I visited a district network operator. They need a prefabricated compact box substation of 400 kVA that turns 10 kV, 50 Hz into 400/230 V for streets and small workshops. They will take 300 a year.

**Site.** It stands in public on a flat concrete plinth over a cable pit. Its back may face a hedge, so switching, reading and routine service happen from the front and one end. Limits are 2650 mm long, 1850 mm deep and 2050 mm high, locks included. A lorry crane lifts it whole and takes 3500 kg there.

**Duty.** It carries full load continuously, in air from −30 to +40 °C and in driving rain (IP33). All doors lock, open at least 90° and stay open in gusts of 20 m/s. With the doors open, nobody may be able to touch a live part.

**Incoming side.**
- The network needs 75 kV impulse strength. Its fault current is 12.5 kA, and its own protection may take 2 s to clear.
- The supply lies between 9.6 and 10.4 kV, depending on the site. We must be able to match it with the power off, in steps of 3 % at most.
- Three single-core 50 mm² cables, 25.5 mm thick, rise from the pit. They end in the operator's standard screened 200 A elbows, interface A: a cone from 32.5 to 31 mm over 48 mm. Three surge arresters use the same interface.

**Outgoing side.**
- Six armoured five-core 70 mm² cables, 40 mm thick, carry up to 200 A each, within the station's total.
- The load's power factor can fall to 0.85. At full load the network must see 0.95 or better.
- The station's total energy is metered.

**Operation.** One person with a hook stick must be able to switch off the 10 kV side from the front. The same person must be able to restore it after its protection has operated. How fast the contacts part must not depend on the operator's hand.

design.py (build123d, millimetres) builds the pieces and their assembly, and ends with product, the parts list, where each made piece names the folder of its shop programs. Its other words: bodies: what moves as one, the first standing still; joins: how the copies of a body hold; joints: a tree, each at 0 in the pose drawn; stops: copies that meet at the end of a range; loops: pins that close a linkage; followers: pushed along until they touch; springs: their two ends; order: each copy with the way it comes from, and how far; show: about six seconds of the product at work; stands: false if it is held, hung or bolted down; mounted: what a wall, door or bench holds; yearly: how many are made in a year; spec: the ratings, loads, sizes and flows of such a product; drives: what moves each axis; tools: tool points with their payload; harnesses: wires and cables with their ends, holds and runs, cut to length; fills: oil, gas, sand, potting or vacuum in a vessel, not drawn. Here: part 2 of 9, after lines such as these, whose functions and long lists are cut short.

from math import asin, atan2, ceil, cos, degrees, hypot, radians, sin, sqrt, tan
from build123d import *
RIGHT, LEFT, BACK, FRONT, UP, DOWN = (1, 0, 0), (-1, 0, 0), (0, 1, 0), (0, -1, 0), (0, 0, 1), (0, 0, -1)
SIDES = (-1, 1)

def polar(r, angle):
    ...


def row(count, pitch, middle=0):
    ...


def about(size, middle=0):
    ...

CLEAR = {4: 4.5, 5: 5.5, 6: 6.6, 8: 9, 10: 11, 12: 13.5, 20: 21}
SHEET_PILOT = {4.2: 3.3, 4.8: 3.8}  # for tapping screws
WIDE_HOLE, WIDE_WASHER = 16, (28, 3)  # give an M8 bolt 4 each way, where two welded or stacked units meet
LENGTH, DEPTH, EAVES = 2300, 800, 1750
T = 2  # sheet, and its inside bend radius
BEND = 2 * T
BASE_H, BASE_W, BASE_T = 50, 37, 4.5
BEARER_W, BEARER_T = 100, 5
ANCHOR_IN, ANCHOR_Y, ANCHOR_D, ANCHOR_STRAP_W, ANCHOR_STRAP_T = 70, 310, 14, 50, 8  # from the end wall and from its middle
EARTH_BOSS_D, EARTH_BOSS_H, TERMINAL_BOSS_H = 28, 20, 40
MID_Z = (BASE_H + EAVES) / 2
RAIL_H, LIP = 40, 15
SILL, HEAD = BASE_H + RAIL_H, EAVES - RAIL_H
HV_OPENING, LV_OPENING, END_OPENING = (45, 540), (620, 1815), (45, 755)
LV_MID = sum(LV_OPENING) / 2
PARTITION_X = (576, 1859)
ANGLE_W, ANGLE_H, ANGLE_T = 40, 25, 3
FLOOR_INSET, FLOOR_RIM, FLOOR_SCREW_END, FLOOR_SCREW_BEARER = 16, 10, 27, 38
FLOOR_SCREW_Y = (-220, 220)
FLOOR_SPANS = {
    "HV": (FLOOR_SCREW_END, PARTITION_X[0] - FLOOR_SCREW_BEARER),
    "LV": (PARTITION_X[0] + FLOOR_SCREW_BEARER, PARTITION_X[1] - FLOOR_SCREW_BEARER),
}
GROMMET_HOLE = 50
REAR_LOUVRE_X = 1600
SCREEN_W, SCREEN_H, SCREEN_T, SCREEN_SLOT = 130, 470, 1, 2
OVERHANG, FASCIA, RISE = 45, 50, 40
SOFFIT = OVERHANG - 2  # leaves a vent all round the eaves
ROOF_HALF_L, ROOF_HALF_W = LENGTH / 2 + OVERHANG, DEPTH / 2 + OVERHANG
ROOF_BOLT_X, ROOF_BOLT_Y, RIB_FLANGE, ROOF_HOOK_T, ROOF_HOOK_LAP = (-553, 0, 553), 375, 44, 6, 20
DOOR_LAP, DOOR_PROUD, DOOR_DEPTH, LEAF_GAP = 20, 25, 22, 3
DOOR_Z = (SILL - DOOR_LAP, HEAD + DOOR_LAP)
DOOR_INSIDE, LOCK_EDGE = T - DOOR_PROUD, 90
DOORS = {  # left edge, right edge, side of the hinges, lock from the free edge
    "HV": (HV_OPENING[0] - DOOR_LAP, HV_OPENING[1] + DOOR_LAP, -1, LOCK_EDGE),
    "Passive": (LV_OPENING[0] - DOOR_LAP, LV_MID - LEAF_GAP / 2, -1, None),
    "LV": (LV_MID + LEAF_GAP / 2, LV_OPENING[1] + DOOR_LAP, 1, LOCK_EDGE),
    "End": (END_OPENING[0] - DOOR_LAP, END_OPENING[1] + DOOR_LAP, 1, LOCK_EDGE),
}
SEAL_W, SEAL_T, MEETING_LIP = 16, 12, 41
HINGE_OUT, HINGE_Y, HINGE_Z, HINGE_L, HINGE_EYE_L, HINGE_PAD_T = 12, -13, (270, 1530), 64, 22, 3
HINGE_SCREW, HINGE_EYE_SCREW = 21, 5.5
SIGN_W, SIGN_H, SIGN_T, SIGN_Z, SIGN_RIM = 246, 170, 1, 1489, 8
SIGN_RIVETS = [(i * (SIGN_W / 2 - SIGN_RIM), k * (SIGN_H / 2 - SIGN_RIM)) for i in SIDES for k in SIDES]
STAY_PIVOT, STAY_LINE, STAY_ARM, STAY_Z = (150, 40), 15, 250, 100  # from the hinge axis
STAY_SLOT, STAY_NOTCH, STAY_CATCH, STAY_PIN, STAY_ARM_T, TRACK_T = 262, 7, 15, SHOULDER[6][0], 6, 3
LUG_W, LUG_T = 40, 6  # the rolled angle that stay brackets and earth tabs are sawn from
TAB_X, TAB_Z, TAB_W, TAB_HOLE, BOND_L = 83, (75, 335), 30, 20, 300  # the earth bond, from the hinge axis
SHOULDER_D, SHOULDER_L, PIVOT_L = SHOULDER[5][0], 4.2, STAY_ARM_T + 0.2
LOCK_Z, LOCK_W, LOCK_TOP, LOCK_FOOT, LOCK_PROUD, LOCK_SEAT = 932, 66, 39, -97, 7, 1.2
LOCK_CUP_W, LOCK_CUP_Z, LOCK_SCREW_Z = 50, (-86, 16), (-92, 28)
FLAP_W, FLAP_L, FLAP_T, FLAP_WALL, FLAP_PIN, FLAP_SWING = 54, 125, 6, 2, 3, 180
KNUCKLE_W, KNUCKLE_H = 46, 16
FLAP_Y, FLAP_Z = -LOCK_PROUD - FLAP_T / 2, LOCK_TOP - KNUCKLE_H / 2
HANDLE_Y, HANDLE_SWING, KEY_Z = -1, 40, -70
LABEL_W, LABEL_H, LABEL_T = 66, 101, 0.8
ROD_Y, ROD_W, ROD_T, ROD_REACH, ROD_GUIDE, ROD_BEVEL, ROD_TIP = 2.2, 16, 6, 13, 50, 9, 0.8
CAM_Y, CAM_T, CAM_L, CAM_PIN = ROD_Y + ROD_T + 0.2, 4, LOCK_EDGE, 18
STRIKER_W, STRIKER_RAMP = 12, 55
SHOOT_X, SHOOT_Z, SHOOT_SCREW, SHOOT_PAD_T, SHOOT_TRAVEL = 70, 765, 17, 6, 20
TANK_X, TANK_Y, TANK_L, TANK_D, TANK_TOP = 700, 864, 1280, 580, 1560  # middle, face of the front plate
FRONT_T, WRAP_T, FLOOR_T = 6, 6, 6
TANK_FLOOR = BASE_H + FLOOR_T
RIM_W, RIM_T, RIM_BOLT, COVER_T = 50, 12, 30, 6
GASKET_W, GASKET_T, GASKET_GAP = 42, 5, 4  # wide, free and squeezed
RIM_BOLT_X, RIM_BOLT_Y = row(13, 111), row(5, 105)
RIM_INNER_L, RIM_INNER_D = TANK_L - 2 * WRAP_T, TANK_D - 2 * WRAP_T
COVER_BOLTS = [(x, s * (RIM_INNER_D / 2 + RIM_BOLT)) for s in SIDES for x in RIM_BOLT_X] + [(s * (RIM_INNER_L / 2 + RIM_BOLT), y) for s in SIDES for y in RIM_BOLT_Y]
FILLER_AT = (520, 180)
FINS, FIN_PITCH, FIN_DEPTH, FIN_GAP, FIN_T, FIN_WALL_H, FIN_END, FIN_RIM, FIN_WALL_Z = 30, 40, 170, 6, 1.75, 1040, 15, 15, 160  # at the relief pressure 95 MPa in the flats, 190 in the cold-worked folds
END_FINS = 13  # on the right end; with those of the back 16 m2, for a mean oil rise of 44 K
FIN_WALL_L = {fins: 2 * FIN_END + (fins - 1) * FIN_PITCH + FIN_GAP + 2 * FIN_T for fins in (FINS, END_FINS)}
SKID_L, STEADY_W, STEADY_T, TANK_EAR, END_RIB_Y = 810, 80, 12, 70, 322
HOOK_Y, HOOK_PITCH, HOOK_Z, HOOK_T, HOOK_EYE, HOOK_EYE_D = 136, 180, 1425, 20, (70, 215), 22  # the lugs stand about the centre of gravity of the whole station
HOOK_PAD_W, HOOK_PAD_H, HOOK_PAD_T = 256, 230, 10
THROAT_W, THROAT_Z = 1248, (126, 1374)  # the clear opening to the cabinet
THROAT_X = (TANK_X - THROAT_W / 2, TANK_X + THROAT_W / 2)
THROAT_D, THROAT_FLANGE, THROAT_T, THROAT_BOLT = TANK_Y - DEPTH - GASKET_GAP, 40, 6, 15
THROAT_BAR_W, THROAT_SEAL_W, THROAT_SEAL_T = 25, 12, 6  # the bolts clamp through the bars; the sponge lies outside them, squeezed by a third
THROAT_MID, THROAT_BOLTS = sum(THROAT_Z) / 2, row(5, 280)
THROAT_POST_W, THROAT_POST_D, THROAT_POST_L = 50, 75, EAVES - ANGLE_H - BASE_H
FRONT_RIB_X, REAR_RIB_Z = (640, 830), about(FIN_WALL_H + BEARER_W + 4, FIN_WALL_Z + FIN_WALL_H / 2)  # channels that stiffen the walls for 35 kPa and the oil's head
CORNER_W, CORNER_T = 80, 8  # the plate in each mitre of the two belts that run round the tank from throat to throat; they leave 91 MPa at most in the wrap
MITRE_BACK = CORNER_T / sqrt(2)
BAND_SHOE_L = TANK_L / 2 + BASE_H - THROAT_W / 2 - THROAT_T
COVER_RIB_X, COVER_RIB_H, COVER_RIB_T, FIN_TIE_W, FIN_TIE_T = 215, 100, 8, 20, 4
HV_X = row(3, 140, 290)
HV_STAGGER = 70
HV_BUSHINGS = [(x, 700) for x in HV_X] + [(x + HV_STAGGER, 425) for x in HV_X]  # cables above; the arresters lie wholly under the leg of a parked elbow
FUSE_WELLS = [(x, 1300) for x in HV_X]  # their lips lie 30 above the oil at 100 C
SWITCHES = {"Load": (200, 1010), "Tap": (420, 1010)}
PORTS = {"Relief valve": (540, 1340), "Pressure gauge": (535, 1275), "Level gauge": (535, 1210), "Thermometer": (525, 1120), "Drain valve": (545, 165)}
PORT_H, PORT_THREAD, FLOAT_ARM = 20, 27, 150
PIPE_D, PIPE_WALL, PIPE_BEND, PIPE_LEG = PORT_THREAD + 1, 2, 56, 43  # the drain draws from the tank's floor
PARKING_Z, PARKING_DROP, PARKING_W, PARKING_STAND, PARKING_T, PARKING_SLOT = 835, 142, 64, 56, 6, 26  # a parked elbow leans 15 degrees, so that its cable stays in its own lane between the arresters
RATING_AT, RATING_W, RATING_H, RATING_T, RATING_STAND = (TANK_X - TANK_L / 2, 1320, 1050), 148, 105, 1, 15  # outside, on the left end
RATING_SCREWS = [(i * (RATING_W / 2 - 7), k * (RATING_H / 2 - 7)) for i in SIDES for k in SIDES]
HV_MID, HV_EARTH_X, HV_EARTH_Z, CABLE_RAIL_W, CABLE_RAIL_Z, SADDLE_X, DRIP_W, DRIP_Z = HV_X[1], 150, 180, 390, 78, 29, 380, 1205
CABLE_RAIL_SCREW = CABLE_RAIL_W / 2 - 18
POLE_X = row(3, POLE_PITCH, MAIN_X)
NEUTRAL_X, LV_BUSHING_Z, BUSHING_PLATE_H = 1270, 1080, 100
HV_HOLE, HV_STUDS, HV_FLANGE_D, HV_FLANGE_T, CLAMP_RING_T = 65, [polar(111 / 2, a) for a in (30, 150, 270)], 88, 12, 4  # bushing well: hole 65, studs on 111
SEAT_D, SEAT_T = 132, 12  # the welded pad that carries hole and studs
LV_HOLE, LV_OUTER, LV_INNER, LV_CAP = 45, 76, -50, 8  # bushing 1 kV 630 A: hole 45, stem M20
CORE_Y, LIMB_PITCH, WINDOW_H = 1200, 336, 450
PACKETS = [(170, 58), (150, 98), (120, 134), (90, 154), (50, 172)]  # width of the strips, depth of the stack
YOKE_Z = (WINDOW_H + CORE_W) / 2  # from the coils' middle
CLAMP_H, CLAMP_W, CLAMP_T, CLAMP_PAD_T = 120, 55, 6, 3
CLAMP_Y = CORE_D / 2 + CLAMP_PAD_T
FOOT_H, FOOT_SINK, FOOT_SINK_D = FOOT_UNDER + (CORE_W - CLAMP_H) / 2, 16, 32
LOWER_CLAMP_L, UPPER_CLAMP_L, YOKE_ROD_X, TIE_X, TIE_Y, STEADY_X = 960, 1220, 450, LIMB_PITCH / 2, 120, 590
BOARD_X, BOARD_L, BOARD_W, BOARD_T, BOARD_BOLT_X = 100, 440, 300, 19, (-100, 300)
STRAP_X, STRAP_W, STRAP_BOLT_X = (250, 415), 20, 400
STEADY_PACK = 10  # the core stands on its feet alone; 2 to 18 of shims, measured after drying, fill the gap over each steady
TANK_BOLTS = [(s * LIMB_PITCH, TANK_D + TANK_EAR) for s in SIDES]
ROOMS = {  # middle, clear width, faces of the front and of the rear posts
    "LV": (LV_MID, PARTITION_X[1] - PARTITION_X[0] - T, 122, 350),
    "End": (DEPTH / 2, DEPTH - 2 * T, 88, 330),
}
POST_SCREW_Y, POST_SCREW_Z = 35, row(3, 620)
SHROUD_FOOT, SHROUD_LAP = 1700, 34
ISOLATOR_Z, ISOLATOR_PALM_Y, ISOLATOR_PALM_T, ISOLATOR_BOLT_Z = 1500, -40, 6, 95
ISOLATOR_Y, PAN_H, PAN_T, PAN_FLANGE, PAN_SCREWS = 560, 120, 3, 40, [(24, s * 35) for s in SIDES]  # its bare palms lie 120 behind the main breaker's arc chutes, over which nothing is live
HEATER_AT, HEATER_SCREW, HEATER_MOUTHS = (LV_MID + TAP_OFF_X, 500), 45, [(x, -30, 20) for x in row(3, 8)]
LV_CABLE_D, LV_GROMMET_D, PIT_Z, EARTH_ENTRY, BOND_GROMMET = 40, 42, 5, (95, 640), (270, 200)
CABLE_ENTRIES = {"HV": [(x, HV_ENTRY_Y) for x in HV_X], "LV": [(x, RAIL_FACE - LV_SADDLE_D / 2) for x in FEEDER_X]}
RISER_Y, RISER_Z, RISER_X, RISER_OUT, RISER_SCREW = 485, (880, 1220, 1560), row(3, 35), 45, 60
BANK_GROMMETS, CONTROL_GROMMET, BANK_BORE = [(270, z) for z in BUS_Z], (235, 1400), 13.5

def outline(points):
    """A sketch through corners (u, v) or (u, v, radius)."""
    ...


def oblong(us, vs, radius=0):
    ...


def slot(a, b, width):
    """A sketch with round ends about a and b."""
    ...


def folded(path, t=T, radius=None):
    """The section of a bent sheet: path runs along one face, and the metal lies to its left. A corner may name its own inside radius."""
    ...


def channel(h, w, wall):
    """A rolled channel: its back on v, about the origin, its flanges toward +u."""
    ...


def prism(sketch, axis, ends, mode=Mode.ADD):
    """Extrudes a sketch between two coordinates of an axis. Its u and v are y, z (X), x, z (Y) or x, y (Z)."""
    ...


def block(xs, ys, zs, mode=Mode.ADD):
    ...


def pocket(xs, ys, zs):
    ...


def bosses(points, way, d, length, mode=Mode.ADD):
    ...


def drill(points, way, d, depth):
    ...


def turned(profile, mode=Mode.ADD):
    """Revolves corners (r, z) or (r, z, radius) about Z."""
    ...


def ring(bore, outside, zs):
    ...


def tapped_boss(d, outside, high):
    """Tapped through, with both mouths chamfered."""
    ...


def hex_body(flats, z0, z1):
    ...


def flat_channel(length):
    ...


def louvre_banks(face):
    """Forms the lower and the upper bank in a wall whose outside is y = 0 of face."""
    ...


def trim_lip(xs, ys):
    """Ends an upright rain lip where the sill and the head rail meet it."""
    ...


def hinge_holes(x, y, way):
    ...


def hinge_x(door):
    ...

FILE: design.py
def make_rear_panel():
    """From the cabinet's rear right corner."""
    jamb, edge = END_OPENING[1] - DEPTH, THROAT_X[1] - LENGTH
    with BuildPart() as part:
        prism(folded([(LIP, jamb + T), (0, jamb + T), (0, 0), (edge, 0)]), "Z", (BASE_H, EAVES))
        trim_lip((-T, LIP), (jamb, jamb + BEND))
        louvre_banks(Pos(REAR_LOUVRE_X - LENGTH, 0) * Rot(0, 0, 180))
        hinge_holes(0, hinge_x("End") - DEPTH, LEFT)
        drill([(edge + THROAT_BOLT, 0, THROAT_MID + z) for z in THROAT_BOLTS], FRONT, WIDE_HOLE, T)
    return part.part


def make_rear_strip(height):
    """The rear wall over or under the tank's throat, from the throat's edge."""
    with BuildPart() as part:
        block(about(THROAT_W), (-T, 0), (0, height))
        drill([(x, 0, THROAT_BOLT) for x in THROAT_BOLTS], FRONT, WIDE_HOLE, T)
    return part.part


def make_rear_header():
    return make_rear_strip(EAVES - THROAT_Z[1])


def make_rear_sill():
    with BuildPart() as part:
        add(make_rear_strip(THROAT_Z[0] - BASE_H))
        drill([(TANK_X - HV_MID + s * CABLE_RAIL_SCREW, 0, THROAT_Z[0] - CABLE_RAIL_Z) for s in SIDES], FRONT, CLEAR[6], T)
    return part.part


def make_door_rail(opening):
    """A sill with its rain lip; turned over, it is the head rail."""
    half = (opening[1] - opening[0]) / 2
    with BuildPart() as part:
        prism(folded([(-LIP, RAIL_H - T), (0, RAIL_H - T), (0, 0)]), "X", about(2 * (half + BEND)))
        for s in SIDES:
            pocket((s * (half - 0.3), s * (half + BEND)), (-LIP, T), (RAIL_H - BEND, RAIL_H))
    return part.part


def make_hv_door_rail():
    return make_door_rail(HV_OPENING)


def make_lv_door_rail():
    return make_door_rail(LV_OPENING)


def make_end_door_rail():
    return make_door_rail(END_OPENING)


def eaves_angle(length):
    prism(outline([(0, 0), (0, -ANGLE_H), (ANGLE_T, -ANGLE_H), (ANGLE_T, -ANGLE_T), (ANGLE_W, -ANGLE_T), (ANGLE_W, 0)]), "X", about(length))


def make_top_angle():
    with BuildPart() as part:
        eaves_angle(LENGTH - 2 * BEND)
        drill([(x, DEPTH / 2 - T - ROOF_BOLT_Y, 0) for x in ROOF_BOLT_X], DOWN, 7.5, ANGLE_T)
    return part.part


def make_end_angle():
    with BuildPart() as part:
        eaves_angle(DEPTH - 2 * (T + ANGLE_W))
    return part.part


def make_shroud(room):
    """Shuts the dead front from the top of the covers to the angle over the doorway."""
    _, wide, front, _ = ROOMS[room]
    with BuildPart() as part:
        prism(folded([(front, SHROUD_FOOT), (front, EAVES - ANGLE_T), (SHROUD_LAP, EAVES - ANGLE_T)]), "X", about(wide - (1 if room == "LV" else 2 * BEND)))
    return part.part


def make_lv_shroud():
    return make_shroud("LV")


def make_end_shroud():
    return make_shroud("End")


def partition_sheet():
    notch = [(T + ANGLE_W, EAVES), (T + ANGLE_W, EAVES - ANGLE_T), (T + ANGLE_T, EAVES - ANGLE_T), (T + ANGLE_T, EAVES - ANGLE_H), (T, EAVES - ANGLE_H), (T, BASE_H)]
    prism(outline(notch + [(DEPTH - y, z) for y, z in notch[::-1]]), "X", about(T))
    drill([(-T / 2, y + POST_SCREW_Y, MID_Z + z) for y in ROOMS["LV"][2:] for z in POST_SCREW_Z], RIGHT, CLEAR[6], T)
    drill([(-T / 2, ISOLATOR_Y + y, ISOLATOR_Z + z) for y, z in PAN_SCREWS], RIGHT, CLEAR[6], T)


def make_hv_partition():
    with BuildPart() as part:
        partition_sheet()
        block(about(T), (DEPTH - T, TANK_Y - 4), (THROAT_Z[0] + 5, THROAT_Z[1] - 5))  # the tongue parts the throat
        drill([(-T / 2, *BOND_GROMMET)], RIGHT, GROMMET_HOLE, T)
    return part.part


def make_end_partition():
    with BuildPart() as part:
        partition_sheet()
        drill([(-T / 2, *at) for at in (*BANK_GROMMETS, CONTROL_GROMMET, BOND_GROMMET)], RIGHT, GROMMET_HOLE, T)
        drill([(-T / 2, RISER_Y + s * RISER_SCREW, z) for z in RISER_Z for s in SIDES], RIGHT, CLEAR[6], T)
    return part.part


def make_vent_screen():
    with BuildPart() as part:
        with BuildSketch(Plane.XZ):
            Rectangle(SCREEN_W, SCREEN_H)
            with GridLocations(2 * SCREEN_SLOT, 110, 25, 4):
                Rectangle(SCREEN_SLOT, 104, mode=Mode.SUBTRACT)
        extrude(amount=-SCREEN_T)
    return part.part


def make_floor(room):
    """From the middle of its left row of screws."""
    left, right = FLOOR_SPANS[room]
    post = (0, THROAT_X[0] - THROAT_POST_W + THROAT_T + 2) if room == "HV" else about(THROAT_T + 4, THROAT_X[1] + THROAT_POST_W - THROAT_T / 2)
    with BuildPart() as part:
        prism(oblong((-FLOOR_RIM, right - left + FLOOR_RIM), about(DEPTH - 2 * FLOOR_INSET), 4), "Z", (0, T))
        drill([(x, y, 0) for x in (0, right - left) for y in FLOOR_SCREW_Y], UP, 7.5, T)
        drill([(x - left, y - DEPTH / 2, 0) for x, y in CABLE_ENTRIES[room]], UP, GROMMET_HOLE, T)
        prism(oblong([x - left for x in post], (DEPTH / 2 - T - THROAT_POST_D - 3, DEPTH / 2), 2), "Z", (0, T), Mode.SUBTRACT)
        if room == "HV":
            drill([(EARTH_ENTRY[0] - left, EARTH_ENTRY[1] - DEPTH / 2, 0), *[(ANCHOR_IN - left, s * ANCHOR_Y, 0) for s in SIDES]], UP, GROMMET_HOLE, T)
        else:
            drill([(HEATER_AT[0] + s * HEATER_SCREW - left, HEATER_AT[1] - DEPTH / 2, 0) for s in SIDES], UP, SHEET_PILOT[4.2], T)
    return part.part


def make_hv_floor():
    return make_floor("HV")


def make_lv_floor():
    return make_floor("LV")


def make_end_floor():
    wide = LENGTH - PARTITION_X[1] - T / 2 - 2 * FLOOR_INSET
    with BuildPart() as part:
        prism(oblong((0, wide), about(DEPTH - 2 * FLOOR_INSET), 4), "Z", (0, T))
        drill([(wide + FLOOR_INSET - ANCHOR_IN, s * ANCHOR_Y, 0) for s in SIDES], UP, GROMMET_HOLE, T)
    return part.part


def make_roof_skin():  # two slopes, butt-welded along the ridge
    pitch = atan2(RISE, ROOF_HALF_W)
    vee = T * sin(pitch)
    with BuildPart() as part:
        prism(folded([(ROOF_HALF_W, 0), (ROOF_HALF_W, FASCIA), (vee, FASCIA + RISE - vee * tan(pitch))]), "X", about(2 * ROOF_HALF_L))
    return part.part


def make_soffit():  # welded in, not folded on
    with BuildPart() as part:
        block(about(2 * ROOF_HALF_L), (ROOF_HALF_W - SOFFIT, ROOF_HALF_W - T), (0, T))
    return part.part


def roof_web(flange, width):
    """An upright web on x = 0 that fills the roof's section, with a foot toward +x."""
    slope = RISE / ROOF_HALF_W
    edge, ridge = ROOF_HALF_W - T, FASCIA + RISE - T * hypot(1, slope)
    prism(outline([(-edge, BEND), (edge, BEND), (edge, ridge - slope * edge, T), (0, ridge, T), (-edge, ridge - slope * edge, T)]), "X", (0, T))
    prism(folded([(0, 2 * BEND), (0, 0), (flange, 0)]), "Y", about(width))


def make_gable():
    with BuildPart() as part:
        roof_web(SOFFIT, 2 * (ROOF_HALF_W - SOFFIT) - 1)
    return part.part


def make_roof_rib():
    with BuildPart() as part:
        roof_web(RIB_FLANGE, DEPTH)
        drill([(RIB_FLANGE / 2, -ROOF_BOLT_Y, 0)], UP, 8.7, T)
    return part.part


def make_roof_hook():
    """From the edge of the rear top angle, under which it slides as the roof is pushed home."""
    jaw, tip = -ANGLE_T - 0.5, ROOF_HOOK_LAP
    with BuildPart() as part:
        prism(outline([(-50, 0), (-30, -18, 6), (tip, -18, 4), (tip, jaw - 4, 2), (tip / 2, jaw), (-3, jaw), (-3, 0)]), "X", about(ROOF_HOOK_T))
    return part.part


def make_clinch_nut():
    with BuildPart() as part:
        turned([(3, -0.9), (4.35, -0.9), (4.35, 0), (5.5, 0), (5.5, 4), (3, 4)])
    return part.part


# ---------------------------------------------------------------- doors and locks


def make_door(door):
    """A folded pan about its middle, before the wall's face y = 0."""
    left, right, hand, lock = DOORS[door]
    half, (foot, top), face, rim = (right - left) / 2, DOOR_Z, -DOOR_PROUD, DOOR_DEPTH - DOOR_PROUD
    with BuildPart() as part:
        prism(folded([(-half, rim), (-half, face), (half, face), (half, rim)]), "Z", (foot + BEND, top - BEND))
        prism(folded([(rim, top), (face, top), (face, foot), (rim, foot)]), "X", about(2 * (half - BEND)))
        for s, z in zip(SIDES, DOOR_Z):  # the flanges' ears close the corners
            block((s * half, s * (half - T)), (face + BEND + 0.5, rim), (foot + T + 0.3, top - T - 0.3))
            block((-half, half), (face + BEND + 0.5, rim), (z, z - s * T))
        drill([(hand * half, HINGE_Y, z + s * HINGE_EYE_SCREW) for z in HINGE_Z for s in SIDES], (-hand, 0, 0), CLEAR[5], T)
        if door in ("Passive", "LV"):
            for z in (SILL - T / 2, HEAD + T / 2):  # the meeting edges step over the rain lips
                pocket((-hand * half, -hand * (half - T)), (-LIP - 1.5, rim), about(10, z))
        if lock:
            x = -hand * (half - lock)
            prism(oblong(about(LOCK_CUP_W + 1, x), (LOCK_Z + LOCK_CUP_Z[0] - 0.5, LOCK_Z + LOCK_CUP_Z[1] + 0.5), 2), "Y", (face, DOOR_INSIDE), Mode.SUBTRACT)
            drill([(x, face, LOCK_Z + z) for z in LOCK_SCREW_Z], BACK, CLEAR[4], T)
            drill([(u, face, SIGN_Z + v) for u, v in SIGN_RIVETS], BACK, 4.3, T)  # 4.1 once coated
    return part.part


def make_hv_door():
    return make_door("HV")


def make_passive_door():
    return make_door("Passive")


def make_lv_door():
    return make_door("LV")


def make_end_door():
    return make_door("End")


def make_door_seal(door):
    left, right, hand, _ = DOORS[door]
    half, line, high = (right - left) / 2, DOOR_LAP - T / 2, HEAD - SILL + T
    hinge, free = hand * (half - line), -hand * (half - line)
    paired = door in ("Passive", "LV")
    with BuildPart() as part:
        block((hinge + hand * SEAL_W / 2, -hand * (half - BEND) if paired else free - hand * SEAL_W / 2), (0, SEAL_T), about(high + SEAL_W))
        pocket((hinge - hand * SEAL_W / 2, -hand * half if paired else free + hand * SEAL_W / 2), (0, SEAL_T), about(high - SEAL_W))
        if door == "LV":  # on the astragal's lip
            block(about(SEAL_W, LV_MID + MEETING_LIP + T / 2 - left - half), (0, SEAL_T), about(high))
    return part.part


def make_door_stiffener():
    with BuildPart() as part:
        prism(folded([(-45, 0), (-23, 0), (-23, 18), (23, 18), (23, 0), (45, 0)]), "Z", about(1440))
    return part.part


def make_astragal():
    """From the middle of the gap between the LV leaves: a gutter, whose lip meets the locking leaf's seal."""
    with BuildPart() as part:
        prism(folded([(-34, DOOR_INSIDE), (-9, DOOR_INSIDE), (-9, 0), (MEETING_LIP, 0), (MEETING_LIP, -LIP)]), "Z", about(HEAD - SILL - 4))
        for z in about(HEAD - SILL):  # clear of the leaf's own seal
            pocket((-34, 0), (DOOR_INSIDE, DOOR_INSIDE + SEAL_T), about(SEAL_W, z))
    return part.part


def make_warning_plate():
    with BuildPart() as part:
        prism(oblong(about(SIGN_W), about(SIGN_H), 5), "Y", (-SIGN_T, 0))
        drill([(u, 0, v) for u, v in SIGN_RIVETS], FRONT, 4.1, SIGN_T)
    return part.part


def make_lock_label():
    with BuildPart() as part:
        prism(oblong(about(LABEL_W), (0, LABEL_H), 2), "Y", (-LABEL_T, 0))
    return part.part


def make_door_rating_plate():
    """Repeats the tank's rating plate where it can be read from the front."""
    with BuildPart() as part:
        prism(oblong(about(RATING_W), about(RATING_H), 4), "Y", (0, RATING_T))
    return part.part


def make_hinge_pad():
    with BuildPart() as part:
        prism(oblong((-9, 13), about(HINGE_L), 2), "Y", (-HINGE_Y - HINGE_PAD_T, -HINGE_Y))
        drill([(0, -HINGE_Y, s * HINGE_SCREW) for s in SIDES], FRONT, CLEAR[5], HINGE_PAD_T)
    return part.part


def make_hinge_fork():
    """The wall's half with its pin, about the axis; the door lies toward -x."""
    seat = -HINGE_Y - HINGE_PAD_T
    with BuildPart() as part:
        prism(outline([(-5, seat), (-5, -5, 4.9), (5, -5, 4.9), (5, seat)]), "Z", about(HINGE_L))
        prism(outline([(seat, -HINGE_L / 2), (seat, HINGE_L / 2), (-5.5, HINGE_L / 2, 5), (-5.5, -HINGE_L / 2, 5)]), "X", about(12), Mode.INTERSECT)
        pocket(about(10), (-5, 7.5), about(HINGE_EYE_L + 0.2))
        bosses([(0, 0, -HINGE_EYE_L)], UP, 5.9, 2 * HINGE_EYE_L)
        drill([(0, seat, s * HINGE_SCREW) for s in SIDES], FRONT, 5, 9)
    return part.part


def make_hinge_eye():
    with BuildPart() as part:
        prism(outline([(-HINGE_OUT, -7), (7, -7, 6.9), (7, 7, 6.9), (-HINGE_OUT, 7)]), "Z", about(HINGE_EYE_L))
        drill([(0, 0, -HINGE_EYE_L / 2)], UP, 6, HINGE_EYE_L)
        drill([(-HINGE_OUT, 0, s * HINGE_EYE_SCREW) for s in SIDES], RIGHT, 5, 7.5)
    return part.part


def angle_lug(heel, length):
    """One leg lies under z = 0, the other hangs behind y = heel."""
    corners = [(0, 0), (0, -LUG_W), (LUG_T, -LUG_W), (LUG_T, -LUG_T), (LUG_W, -LUG_T), (LUG_W, 0)]
    prism(Pos(heel, 0) * outline(corners), "X", about(length))


def make_stay_bracket():
    """From the arm's pivot."""
    with BuildPart() as part:
        angle_lug(T - HINGE_Y - STAY_PIVOT[1], 50)
        drill([(0, 0, 0)], DOWN, 6, LUG_T)
    return part.part


def make_stay_arm():
    with BuildPart() as part:
        prism(slot((0, 0), (STAY_ARM, 0), 20), "Z", (0, STAY_ARM_T))
        drill([(0, 0, 0)], UP, STAY_PIN + 0.3, STAY_ARM_T)
        drill([(STAY_ARM, 0, 0)], UP, 6, STAY_ARM_T)
    return part.part


def make_stay_track():
    """From the middle of its slot, whose end stops the door. Under wind the pin follows the arm's thrust, 28 degrees off the slot, to the floor of the long notch and into its hooked end; to shut the door, the arm is held out of the notch. It serves either hand."""
    door, ends = DOOR_INSIDE - HINGE_Y - STAY_LINE, about(STAY_SLOT - 0.3)
    with BuildPart() as part:
        prism(folded([(door, 25), (door, 0), (12, 0)], TRACK_T), "X", about(STAY_SLOT + 30))
        prism(slot(*[(x, 0) for x in ends], STAY_PIN + 0.3), "Z", (0, TRACK_T), Mode.SUBTRACT)
        for s, x in zip(SIDES, ends):
            prism(slot((x, 0), (x, -STAY_NOTCH), STAY_PIN + 0.3), "Z", (0, TRACK_T), Mode.SUBTRACT)
            prism(slot((x, -STAY_NOTCH), (x - s * STAY_CATCH, -STAY_NOTCH), STAY_PIN + 0.3), "Z", (0, TRACK_T), Mode.SUBTRACT)
            pocket((x, x - s * (STAY_CATCH + 3.5)), (-STAY_NOTCH, 0), (0, TRACK_T))
    return part.part


def make_earth_tab():
    """Its foot is welded on y = 0; the lug lies on the tapped leg, which is kept free of paint."""
    with BuildPart() as part:
        angle_lug(0, TAB_W)
        drill([(0, TAB_HOLE, 0)], DOWN, 6, LUG_T)
    return part.part


def make_lock_case():
    front, under = FLAP_Y - FLAP_T / 2, LOCK_TOP - KNUCKLE_H
    with BuildPart() as part:
        prism(oblong(about(LOCK_W), (LOCK_FOOT, LOCK_TOP), 4), "Y", (-LOCK_PROUD, -LOCK_SEAT))
        prism(outline([(-LOCK_PROUD, under), (-LOCK_PROUD, LOCK_TOP), (front, LOCK_TOP, 4), (front, under, 2)]), "X", about(KNUCKLE_W))
        bosses([(-FLAP_W / 2, FLAP_Y, FLAP_Z)], RIGHT, FLAP_PIN, FLAP_W)
        prism(oblong(about(LOCK_CUP_W), LOCK_CUP_Z, 3), "Y", (-LOCK_SEAT, 17))
        bosses([(0, 17, 0)], BACK, 18, DOOR_PROUD + CAM_Y - 17.1)
        prism(oblong(about(LOCK_CUP_W - 4), (LOCK_CUP_Z[0] + 2, LOCK_CUP_Z[1] - 2), 2), "Y", (-LOCK_PROUD, 14), Mode.SUBTRACT)
        drill([(0, 14, 0)], BACK, 12.1, 20)
        drill([(0, -LOCK_SEAT, z) for z in LOCK_SCREW_Z], FRONT, 4, LOCK_PROUD - LOCK_SEAT)
    return part.part


def make_lock_flap():
    """From its pivot, hanging shut."""
    half = FLAP_T / 2
    with BuildPart() as part:
        prism(outline([(-half, -FLAP_L, 3), (half, -FLAP_L), (half, 0), (-half, 0)]), "X", about(FLAP_W))
        bosses([(-FLAP_W / 2, 0, 0)], RIGHT, FLAP_T, FLAP_W)
        pocket(about(KNUCKLE_W + 0.2), about(FLAP_T), about(KNUCKLE_H + 2))
        prism(oblong(about(FLAP_W - 2 * FLAP_WALL), (3 - FLAP_L, -KNUCKLE_H), 3), "Y", (FLAP_WALL - half, half), Mode.SUBTRACT)
        drill([(-FLAP_W / 2, 0, 0)], RIGHT, FLAP_PIN, FLAP_W)
    return part.part


def make_lock_spindle():
    seat = DOOR_PROUD + CAM_Y
    with BuildPart() as part:
        bosses([(0, 6, 0)], BACK, 20, 8)
        prism(outline([(HANDLE_Y - 5, -5, 4.9), (6, -5), (6, 5), (HANDLE_Y - 5, 5, 4.9)]), "X", about(8))
        bosses([(-9, HANDLE_Y, 0)], RIGHT, 4, 18)
        bosses([(0, 14, 0)], BACK, 12, seat - 14)
        block(about(8), (seat, seat + CAM_T - 0.2), about(8))
        drill([(0, seat + CAM_T, 0)], FRONT, 5, 12)
    return part.part


def make_lock_handle():
    with BuildPart() as part:
        prism(slot((HANDLE_Y, 0), (HANDLE_Y, KEY_Z), 10), "X", about(18))
        bosses([(0, HANDLE_Y - 6, KEY_Z)], BACK, 24, 20)
        pocket(about(8.2), about(12, HANDLE_Y), (-9, 6))
        drill([(-9, HANDLE_Y, 0)], RIGHT, 4, 18)
        drill([(0, HANDLE_Y - 6, KEY_Z)], BACK, 16, 17)
    return part.part


def make_lock_cylinder():
    with BuildPart() as part:
        bosses([(0, HANDLE_Y - 9, KEY_Z)], BACK, 16, 20)
        chamfer(part.edges().filter_by(GeomType.CIRCLE).sort_by(Axis.Y)[0], 1)
        pocket(about(2), (HANDLE_Y - 9, HANDLE_Y + 8), about(7, KEY_Z))
    return part.part


def make_keys():
    """One key in the cylinder, and the spare that hangs from its bow."""
    bow = HANDLE_Y - 20
    with BuildPart() as part:
        block(about(2), (bow, HANDLE_Y + 8), about(7, KEY_Z))
        bosses([(-1, bow, KEY_Z)], RIGHT, 20, 2)
        bosses([(-3, bow, KEY_Z - 6)], RIGHT, 18, 2)
        prism(slot((bow, KEY_Z - 10), (bow - 4, KEY_Z - 36), 7), "X", (-3, -1))
        drill([(-3, bow - 2, KEY_Z - 2)], RIGHT, 4, 4)
    return part.part


def make_lock_gasket():
    with BuildPart() as part:
        prism(oblong(about(LOCK_W), (LOCK_FOOT, LOCK_TOP), 4), "Y", (-1.5, 0))
        prism(oblong(about(LOCK_CUP_W), LOCK_CUP_Z, 3), "Y", (-1.5, 0), Mode.SUBTRACT)
        drill([(0, 0, z) for z in LOCK_SCREW_Z], FRONT, CLEAR[4], 1.5)
    return part.part


def make_lock_cam():
    with BuildPart() as part:
        prism(slot((-CAM_PIN, -CAM_PIN), (CAM_PIN, CAM_PIN), 26), "Y", (0, CAM_T))
        prism(outline([(0, -11), (CAM_L, -11, 6), (CAM_L, 11, 6), (0, 11)]), "Y", (0, CAM_T))
        pocket(about(8.2), (0, CAM_T), about(8.2))
        drill([(s * CAM_PIN, 0, s * CAM_PIN) for s in SIDES], BACK, SHOULDER_D + 0.3, CAM_T)
    return part.part


def make_lock_rod(reach):
    """From its pin on the cam; reach is from the spindle to the edge of the opening."""
    tip, half = reach + ROD_REACH - CAM_PIN, ROD_W / 2
    with BuildPart() as part:
        prism(outline([(-half, -half, 7), (half, -half, 7), (half, tip, 5), (-half, tip, 5)]), "Y", (0, ROD_T))
        prism(outline([(0, tip - ROD_BEVEL), (ROD_T - ROD_TIP, tip), (0, tip)]), "X", about(ROD_W), Mode.SUBTRACT)  # lead-in behind the rail
        drill([(0, 0, 0)], BACK, 5, ROD_T)
    return part.part


def make_upper_lock_rod():
    return make_lock_rod(HEAD - LOCK_Z)


def make_lower_lock_rod():
    return make_lock_rod(LOCK_Z - SILL)


def make_rod_guide():
    with BuildPart() as part:
        prism(folded([(DOOR_INSIDE, 25), (DOOR_INSIDE, 0), (ROD_Y + ROD_T + 6, 0)]), "X", about(ROD_W + 14))
        pocket(about(ROD_W + 0.6), (ROD_Y - 0.5, ROD_Y + ROD_T + 0.2), (0, T))
    return part.part


def make_striker():
    """The cam climbs its ramps of 6 degrees through 35 degrees of turn, and draws the door onto the seal."""
    with BuildPart() as part:
        prism(outline([(0, -STRIKER_RAMP), (1, -STRIKER_RAMP), (CAM_Y - T, -3), (CAM_Y - T, 3), (1, STRIKER_RAMP), (0, STRIKER_RAMP)]), "X", about(STRIKER_W))
    return part.part


def make_shoot_bolt_pad():
    with BuildPart() as part:
        prism(oblong(about(50), about(60), 4), "Y", (0, SHOOT_PAD_T))
        drill([(s * SHOOT_SCREW, 0, 0) for s in SIDES], BACK, 5, SHOOT_PAD_T)
    return part.part


def make_shoot_case():
    foot = DOOR_INSIDE + SHOOT_PAD_T
    with BuildPart() as part:
        prism(oblong(about(50), about(70), 4), "Y", (foot, foot + 3))
        prism(outline([(-8, foot), (8, foot), (8, ROD_Y + 13, 4), (-8, ROD_Y + 13, 4)]), "Z", about(70))
        drill([(0, ROD_Y + 5, -35)], UP, 10.1, 70)
        prism(slot((0, 0), (0, -SHOOT_TRAVEL), 6), "Y", (ROD_Y + 5, ROD_Y + 13), Mode.SUBTRACT)
        drill([(s * SHOOT_SCREW, foot, 0) for s in SIDES], BACK, CLEAR[5], 3)
    return part.part


def make_shoot_bolt():
    with BuildPart() as part:
        bosses([(0, ROD_Y + 5, -12)], UP, 10, HEAD + ROD_REACH - MID_Z - SHOOT_Z + 12)
        chamfer(part.edges().filter_by(GeomType.CIRCLE).sort_by(Axis.Z)[-1], 2)
        bosses([(0, ROD_Y + 5, 0)], BACK, 6, 14)
        bosses([(0, ROD_Y + 19, 0)], BACK, 14, 10)
    return part.part


# ---------------------------------------------------------------- tank


def make_tank_front():
    def ports(places, d):
        drill([(x - TANK_X, 0, z) for x, z in places], BACK, d, FRONT_T)

    with BuildPart() as part:
        block(about(TANK_L), (0, FRONT_T), (TANK_FLOOR, TANK_TOP - RIM_T))
        ports(HV_BUSHINGS + FUSE_WELLS, HV_HOLE + 15)
        prism(slot(*[(x - TANK_X, LV_BUSHING_Z) for x in (POLE_X[0], NEUTRAL_X)], BUSHING_PLATE_H), "Y", (0, FRONT_T), Mode.SUBTRACT)
        ports(SWITCHES.values(), 36.5)
        ports(PORTS.values(), PORT_THREAD + 1)
    return part.part


def make_bushing_plate():
    """From the first LV bushing. It is non-magnetic, so that no ring of steel closes round a single stem."""
    holes = [(x - POLE_X[0], 0) for x in (*POLE_X, NEUTRAL_X)]
    with BuildPart() as part:
        prism(slot(holes[0], holes[-1], BUSHING_PLATE_H), "Z", (-FRONT_T, 0))
        drill([(*at, 0) for at in holes], DOWN, LV_HOLE, FRONT_T)
    return part.part


def make_tank_wrap():
    half, lap = TANK_L / 2, 12
    heights = (FIN_WALL_Z + lap, FIN_WALL_Z + FIN_WALL_H - lap)
    with BuildPart() as part:
        prism(folded([(half, FRONT_T), (half, TANK_D), (-half, TANK_D), (-half, FRONT_T)], WRAP_T, 6), "Z", (TANK_FLOOR, TANK_TOP - RIM_T))
        prism(oblong(about(FIN_WALL_L[FINS] - 2 * lap), heights, 6), "Y", (TANK_D - WRAP_T, TANK_D), Mode.SUBTRACT)
        prism(oblong(about(FIN_WALL_L[END_FINS] - 2 * lap, TANK_D / 2), heights, 6), "X", (half - WRAP_T, half), Mode.SUBTRACT)
    return part.part


def make_tank_floor():
    """Its two ears are bolted to the skids."""
    half, back, tip = TANK_L / 2 + 10, TANK_D + 10, TANK_D + TANK_EAR + 22
    side = [(half, -10, 10), (half, back, 10), (LIMB_PITCH + 40, back, 10), (LIMB_PITCH + 40, tip, 10), (LIMB_PITCH - 40, tip, 10), (LIMB_PITCH - 40, back, 10)]
    with BuildPart() as part:
        prism(outline(side + [(-x, y, r) for x, y, r in side[::-1]]), "Z", (0, FLOOR_T))
        drill([(*at, 0) for at in TANK_BOLTS], UP, 16, FLOOR_T)
    return part.part


def make_fin_wall(fins=FINS):
    length, wide, high = FIN_WALL_L[fins], FIN_GAP + 2 * FIN_T, FIN_WALL_H - 2 * FIN_RIM
    with BuildPart() as part:
        block((0, length), (0, FIN_T), (0, FIN_WALL_H))
        with Locations(*[(x, 0, FIN_WALL_H / 2) for x in row(fins, FIN_PITCH, length / 2)]):
            Box(wide, FIN_DEPTH, high, align=(Align.CENTER, Align.MIN, Align.CENTER))
            Box(FIN_GAP, FIN_DEPTH - FIN_T, high - 2 * FIN_T, align=(Align.CENTER, Align.MIN, Align.CENTER), mode=Mode.SUBTRACT)
    return part.part


def make_end_fin_wall():
    return make_fin_wall(END_FINS)


def make_long_rim():
    with BuildPart() as part:
        block(about(RIM_INNER_L + 2 * RIM_W), (0, RIM_W), (-RIM_T, 0))
        drill([(x, RIM_BOLT, 0) for x in RIM_BOLT_X], DOWN, 10, RIM_T)
    return part.part


def make_short_rim():
    with BuildPart() as part:
        block((0, RIM_W), about(RIM_INNER_D), (-RIM_T, 0))
        drill([(RIM_BOLT, y, 0) for y in RIM_BOLT_Y], DOWN, 10, RIM_T)
    return part.part


def make_cover_gasket():
    with BuildPart() as part:
        prism(oblong(about(RIM_INNER_L + 2 * GASKET_W), about(RIM_INNER_D + 2 * GASKET_W), 6), "Z", about(GASKET_T))
        prism(oblong(about(RIM_INNER_L + 4), about(RIM_INNER_D + 4), 6), "Z", about(GASKET_T), Mode.SUBTRACT)
        drill([(x, y, -GASKET_T / 2) for x, y in COVER_BOLTS], UP, CLEAR[10], GASKET_T)
    return part.part


def make_gasket_stop():
    with BuildPart() as part:
        block(about(RIM_INNER_D), (GASKET_W + 2, RIM_W - 2), (0, GASKET_GAP))
    return part.part


def make_tank_cover():
    with BuildPart() as part:
        prism(oblong(about(RIM_INNER_L + 2 * RIM_W + 10), about(RIM_INNER_D + 2 * RIM_W + 10), 10), "Z", (0, COVER_T))
        drill([(x, y, 0) for x, y in COVER_BOLTS], UP, 12, COVER_T)
        drill([(*FILLER_AT, 0)], UP, PORT_THREAD + 1, COVER_T)
    return part.part


def make_skid():
    with BuildPart() as part:
        flat_channel(SKID_L)
        drill([(0, SKID_L / 2 - 22, BASE_H)], DOWN, ANCHOR_D, BEARER_T)  # for an M12 anchor in the plinth
        drill([(0, TANK_Y + TANK_D + TANK_EAR - DEPTH - SKID_L / 2, BASE_H)], DOWN, ANCHOR_D, BEARER_T)
    return part.part

def make_tank_rib():
    with BuildPart() as part:
        flat_channel(THROAT_W)
    return part.part


def mitred_belt(start, finish, square=False):
    """A channel whose toes run from start to finish; its back runs on to the mitres, unless the start is square."""
    flat_channel(2 * (max(-start, finish) + BASE_H))
    prism(outline([(start, 0), (finish, 0), (finish + BASE_H, BASE_H), (start if square else start - BASE_H, BASE_H)]), "X", about(BEARER_W), Mode.INTERSECT)


def make_rear_band():
    """Takes the load of the fin wall, and hands it through the corner plates to the end bands."""
    with BuildPart() as part:
        mitred_belt(*about(TANK_L - 2 * MITRE_BACK))
    return part.part


def make_corner_plate():
    """From the tank's corner, along the mitre."""
    with BuildPart() as part:
        block((-CORNER_T / 2, CORNER_W - CORNER_T / 2), about(CORNER_T), about(BEARER_W + 4))
    return part.part


def make_end_rib():
    """Stands between the two bands of the left end."""
    with BuildPart() as part:
        flat_channel(REAR_RIB_Z[1] - REAR_RIB_Z[0] - BEARER_W)
    return part.part


def make_cover_rib():
    """Stiffens the cover, which is lifted by its eye."""
    half = RIM_INNER_D / 2
    with BuildPart() as part:
        prism(outline([(-half, 0), (half, 0), (half, 20, 5), (0, COVER_RIB_H, 60), (-half, 20, 5)]), "X", about(COVER_RIB_T))
        drill([(-COVER_RIB_T / 2, 0, COVER_RIB_H - 42)], RIGHT, 30, COVER_RIB_T)
    return part.part


def make_fin_tie(fins=FINS):
    """Joins the fins' tips, so that they neither spread nor hum."""
    with BuildPart() as part:
        block(about(fins * FIN_PITCH), (-FIN_TIE_W, 0), (0, FIN_TIE_T))
    return part.part


def make_end_fin_tie():
    return make_fin_tie(END_FINS)


def make_end_band():
    """From the face of the front plate to the rear corner."""
    with BuildPart() as part:
        mitred_belt(0, TANK_D - MITRE_BACK, square=True)
    return part.part


def make_band_shoe():
    """Its back shuts the front end of a band, and its flanges tie that to the throat."""
    with BuildPart() as part:
        flat_channel(BAND_SHOE_L)
    return part.part


def make_floor_peg():
    """Guides a foot of the core to its place on the tank's floor."""
    r, high = FOOT_SINK_D / 2 - 1, FOOT_SINK - 2
    with BuildPart() as part:
        turned([(0, 0), (r, 0), (r, high - 6), (r - 4, high), (0, high)])
    return part.part


def make_parking_stand():
    """A tongue beside each cable bushing, whose keyhole takes the foot of the insulated plug on which a pulled elbow is parked."""
    tongues, knee, foot = [x - HV_MID for x in HV_X], -40, -PARKING_DROP - 30
    with BuildPart() as part:
        prism(folded([(foot, PARKING_STAND - PARKING_T), (knee, PARKING_STAND - PARKING_T), (knee, 0), (25, 0)], PARKING_T), "X", about(2 * tongues[-1] + PARKING_W))
        for x in about(2 * HV_STAGGER):
            prism(oblong(about(2 * HV_STAGGER - PARKING_W, x), (foot - 20, knee - 40), 10), "Z", (0, PARKING_STAND), Mode.SUBTRACT)
        for x in tongues:
            prism(slot((x, -PARKING_DROP), (x, 35 - PARKING_DROP), PARKING_SLOT), "Z", (0, PARKING_STAND), Mode.SUBTRACT)
        drill([(x, 35 - PARKING_DROP, 0) for x in tongues], UP, 40, PARKING_STAND)
        drill([(x, 0, 0) for x in tongues[::2]], UP, CLEAR[12], PARKING_T)
    return part.part


def make_hook_pad():
    """Spreads the load of two lugs over the thin wall."""
    with BuildPart() as part:
        prism(oblong(about(HOOK_PAD_W), about(HOOK_PAD_H), 20), "X", (0, HOOK_PAD_T))
    return part.part


def make_lifting_hook():
    """Reaches round the rim to an eye for a shackle of 3.25 t, so that the sling passes over the cover."""
    (x, z), r, foot, rim = HOOK_EYE, 25, 10 - HOOK_PAD_H / 2, HOOK_PAD_H / 2 - 5
    with BuildPart() as part:
        prism(outline([(0, foot), (20, foot, 10), (x + r, 20, 40), (x + r, z + r + 5, r - 1), (x - r, z + r + 5, r - 1), (x - r, rim, 10), (0, rim)]), "Y", about(HOOK_T))
        drill([(x, -HOOK_T / 2, z)], BACK, HOOK_EYE_D, HOOK_T)
    return part.part


def make_throat_angle():
    """One of four mitred sides, from the edge of the clear opening."""
    half = THROAT_W / 2
    with BuildPart() as part:
        prism(outline([(0, 0), (0, THROAT_T), (THROAT_T - THROAT_D, THROAT_T), (THROAT_T - THROAT_D, THROAT_FLANGE), (-THROAT_D, THROAT_FLANGE), (-THROAT_D, 0)]), "X", about(THROAT_W + 2 * THROAT_FLANGE))
        prism(outline([(-half, 0), (half, 0), (half + THROAT_FLANGE, THROAT_FLANGE), (-half - THROAT_FLANGE, THROAT_FLANGE)]), "Y", (-THROAT_D, 0), Mode.INTERSECT)
        drill([(x, -THROAT_D, THROAT_BOLT) for x in THROAT_BOLTS], BACK, 8, THROAT_T)
    return part.part


def make_throat_bar():
    """Lies on the throat's flange, and is tapped with it."""
    with BuildPart() as part:
        block(about(THROAT_W), (-GASKET_GAP, 0), about(THROAT_BAR_W, THROAT_BOLT))
        drill([(x, 0, THROAT_BOLT) for x in THROAT_BOLTS], FRONT, 8, GASKET_GAP)
    return part.part


def make_throat_seal():
    outside = THROAT_W + 2 * THROAT_FLANGE
    with BuildPart() as part:
        block(about(outside), (-THROAT_SEAL_T, 0), about(outside))
        pocket(about(outside - 2 * THROAT_SEAL_W), (-THROAT_SEAL_T, 0), about(outside - 2 * THROAT_SEAL_W))
    return part.part


def make_steady_bracket(ends=about(2 * TIE_Y + 40)):
    with BuildPart() as part:
        prism(outline([(0, 0), (-STEADY_W, 0), (-STEADY_W, -STEADY_T), (-STEADY_T, -STEADY_T), (-STEADY_T, -STEADY_W), (0, -STEADY_W)]), "Y", ends)
        drill([(STEADY_X - RIM_INNER_L / 2, s * TIE_Y, 0) for s in SIDES], DOWN, 12, STEADY_T)
    return part.part


def make_steady_beam():
    """Spans the opening to the end fins."""
    return make_steady_bracket(about(TANK_D - 36, TANK_Y + TANK_D / 2 - CORE_Y))


def make_steady_shims():
    with BuildPart() as part:
        prism(oblong(about(50), about(40), 3), "Z", (-STEADY_PACK, 0))
        drill([(0, 0, 0)], DOWN, 15, STEADY_PACK)
    return part.part


def make_bushing_seat():
    with BuildPart() as part:
        ring(HV_HOLE, SEAT_D, (-SEAT_T, 0))
        drill([(*at, 0) for at in HV_STUDS], DOWN, 10, SEAT_T)
    return part.part


def make_port_boss():
    with BuildPart() as part:
        tapped_boss(PORT_THREAD, 40, PORT_H)
    return part.part


def make_earth_boss():
    with BuildPart() as part:
        tapped_boss(12, EARTH_BOSS_D, EARTH_BOSS_H)
    return part.part


def port_nipple():
    bosses([(0, 0, 0)], DOWN, PORT_THREAD, 16)
    bosses([(0, 0, 0)], UP, 38, 3)
    hex_body(32, 3, 15)


def dial(d, z):
    turned([(0, 15), (8, 15), (8, z), (d / 2, z, 3), (d / 2, z + 26, 1), (d / 2 - 3, z + 26), (d / 2 - 3, z + 23), (0, z + 23)])
    prism(slot((0, 0), polar(d / 2 - 8, 135), 2), "Z", (z + 23, z + 24))
    with Locations((0, 0, z + 23)), PolarLocations(d / 2 - 7, 7, -45, 315):
        Box(5, 1, 1, mode=Mode.SUBTRACT)


def make_pressure_gauge():
    with BuildPart() as part:
        port_nipple()
        dial(60, 24)
    return part.part


def make_thermometer():
    with BuildPart() as part:
        port_nipple()
        dial(76, 24)
        bosses([(0, 0, 0)], DOWN, 10, 90)
    return part.part


def make_level_gauge():
    """A float turns the hand through a magnet. It reads 80 each way; the oil stands from 41 under to 60 over its middle, at -35 and 100 C."""
    with BuildPart() as part:
        port_nipple()
        dial(60, 24)
        turned([(0, -FLOAT_ARM - 25), (11, -FLOAT_ARM - 25, 5), (11, 25 - FLOAT_ARM, 5), (2, 25 - FLOAT_ARM), (2, -40), (10, -40), (10, -16), (0, -16)])
    return part.part


def make_filler_plug():
    with BuildPart() as part:
        port_nipple()
    return part.part


def make_relief_valve():
    with BuildPart() as part:
        port_nipple()
        turned([(0, 15), (12, 15), (12, 40), (16, 40), (16, 56, 3), (3, 56), (3, 64), (0, 64)])
        with Locations(Pos(0, 0, 76) * Rot(0, 90, 0)):
            Torus(13, 2)
    return part.part


def make_drain_valve():
    with BuildPart() as part:
        port_nipple()
        turned([(0, 15), (17, 15), (17, 55), (0, 55)])
        hex_body(30, 55, 72)
        bosses([(0, 0, 35)], BACK, 16, 25)
        with Locations((0, 0, 35)):
            Sphere(12, mode=Mode.SUBTRACT)
        drill([(0, 25, 35)], FRONT, 8, 25)
        drill([(0, 0, -16)], UP, 14, 88)
    return part.part


def make_drain_lever():
    """With stem and ball, shut."""
    with BuildPart() as part:
        with Locations(Pos(0, 0, 35) * Rot(0, 90, 0)):
            Sphere(12)
        bosses([(0, 10, 35)], BACK, 8, 22)
        prism(slot((0, 35), (-70, 35), 16), "Y", (26, 29))
        drill([(-12, 0, 35)], RIGHT, 14, 24)
    return part.part


def make_drain_pipe():
    reach = PIPE_LEG + PIPE_BEND
    with BuildPart() as part:
        with BuildLine():
            FilletPolyline((0, 0, 0), (0, 0, -reach), (0, -reach, -reach), radius=PIPE_BEND)
        with BuildSketch():
            Circle(PIPE_D / 2)
            Circle(PIPE_D / 2 - PIPE_WALL, mode=Mode.SUBTRACT)
        sweep()
    return part.part


def make_rating_bracket():
    half = RATING_W / 2 + 6
    with BuildPart() as part:
        prism(folded([(half, 0), (half, RATING_STAND), (-half, RATING_STAND), (-half, 0)]), "Y", about(RATING_H))
        drill([(*at, RATING_STAND) for at in RATING_SCREWS], DOWN, 4, T)
    return part.part


def make_rating_plate():
    with BuildPart() as part:
        prism(oblong(about(RATING_W), about(RATING_H), 4), "Z", (0, RATING_T))
        drill([(*at, 0) for at in RATING_SCREWS], UP, CLEAR[4], RATING_T)
    return part.part


# ---------------------------------------------------------------- core and coils


def make_yoke():
    """About its centre line; the limbs stand on it with mitred laps."""
    with BuildPart() as part:
        for width, depth in PACKETS:
            h = width / 2
            prism(outline([(-LIMB_PITCH - h, -h), (LIMB_PITCH + h, -h), (LIMB_PITCH - h, h), (h, h), (0, 0), (-h, h), (h - LIMB_PITCH, h)]), "Y", about(depth))
    return part.part


def make_outer_limb():
    with BuildPart() as part:
        for width, depth in PACKETS:
            h = width / 2
            prism(outline([(-h, h - YOKE_Z), (h, -h - YOKE_Z), (h, YOKE_Z + h), (-h, YOKE_Z - h)]), "Y", about(depth))
    return part.part


def make_middle_limb():
    with BuildPart() as part:
        for width, depth in PACKETS:
            h = width / 2
            prism(outline([(0, -YOKE_Z), (h, h - YOKE_Z), (h, YOKE_Z - h), (0, YOKE_Z), (-h, YOKE_Z - h), (-h, h - YOKE_Z)]), "Y", about(depth))
    return part.part


def clamp_channel(length):
    prism(channel(CLAMP_H, CLAMP_W, CLAMP_T), "X", about(length))
    drill([(s * YOKE_ROD_X, 0, 0) for s in SIDES], BACK, CLEAR[12], CLAMP_T)
    drill([(s * TIE_X, TIE_Y - CLAMP_Y, -CLAMP_H / 2) for s in SIDES], UP, CLEAR[12], CLAMP_H)


def make_lower_clamp():
    with BuildPart() as part:
        clamp_channel(LOWER_CLAMP_L)
        drill([(s * LIMB_PITCH, TIE_Y - CLAMP_Y, -CLAMP_H / 2) for s in SIDES], UP, CLEAR[12], CLAMP_T)
    return part.part


def make_upper_clamp():
    with BuildPart() as part:
        clamp_channel(UPPER_CLAMP_L)
        drill([(s * STEADY_X, TIE_Y - CLAMP_Y, -CLAMP_H / 2) for s in SIDES], UP, 15, CLAMP_T)
        drill([(s * STEADY_X, TIE_Y - CLAMP_Y, CLAMP_H / 2) for s in SIDES], DOWN, 30, CLAMP_T)  # for a long socket spanner
        drill([(s * x, TIE_Y - CLAMP_Y, CLAMP_H / 2) for s in SIDES for x in BOARD_BOLT_X], DOWN, CLEAR[10], CLAMP_T)
        drill([(s * (YOKE_ROD_X + 100), 0, 20) for s in SIDES], BACK, 25, CLAMP_T)  # for the lifting shackles
        drill([(STRAP_BOLT_X, 0, 0)], BACK, CLEAR[8], CLAMP_T)
    return part.part


def make_clamp_pad():
    with BuildPart() as part:
        block(about(LOWER_CLAMP_L), (-CLAMP_PAD_T, 0), about(CLAMP_H))
        drill([(s * YOKE_ROD_X, 0, 0) for s in SIDES], FRONT, 12.5, CLAMP_PAD_T)
        prism(oblong((STRAP_X[0] - 1, STRAP_X[1] + 1), about(STRAP_W + 2), 2), "Y", (-CLAMP_PAD_T, 0), Mode.SUBTRACT)
    return part.part


def make_core_strap():
    """The core's only earth: the clamp presses it on the yoke, through a window in the pad."""
    with BuildPart() as part:
        block(STRAP_X, (-CLAMP_PAD_T, 0), about(STRAP_W))
        drill([(STRAP_BOLT_X, 0, 0)], FRONT, CLEAR[8], CLAMP_PAD_T)
    return part.part
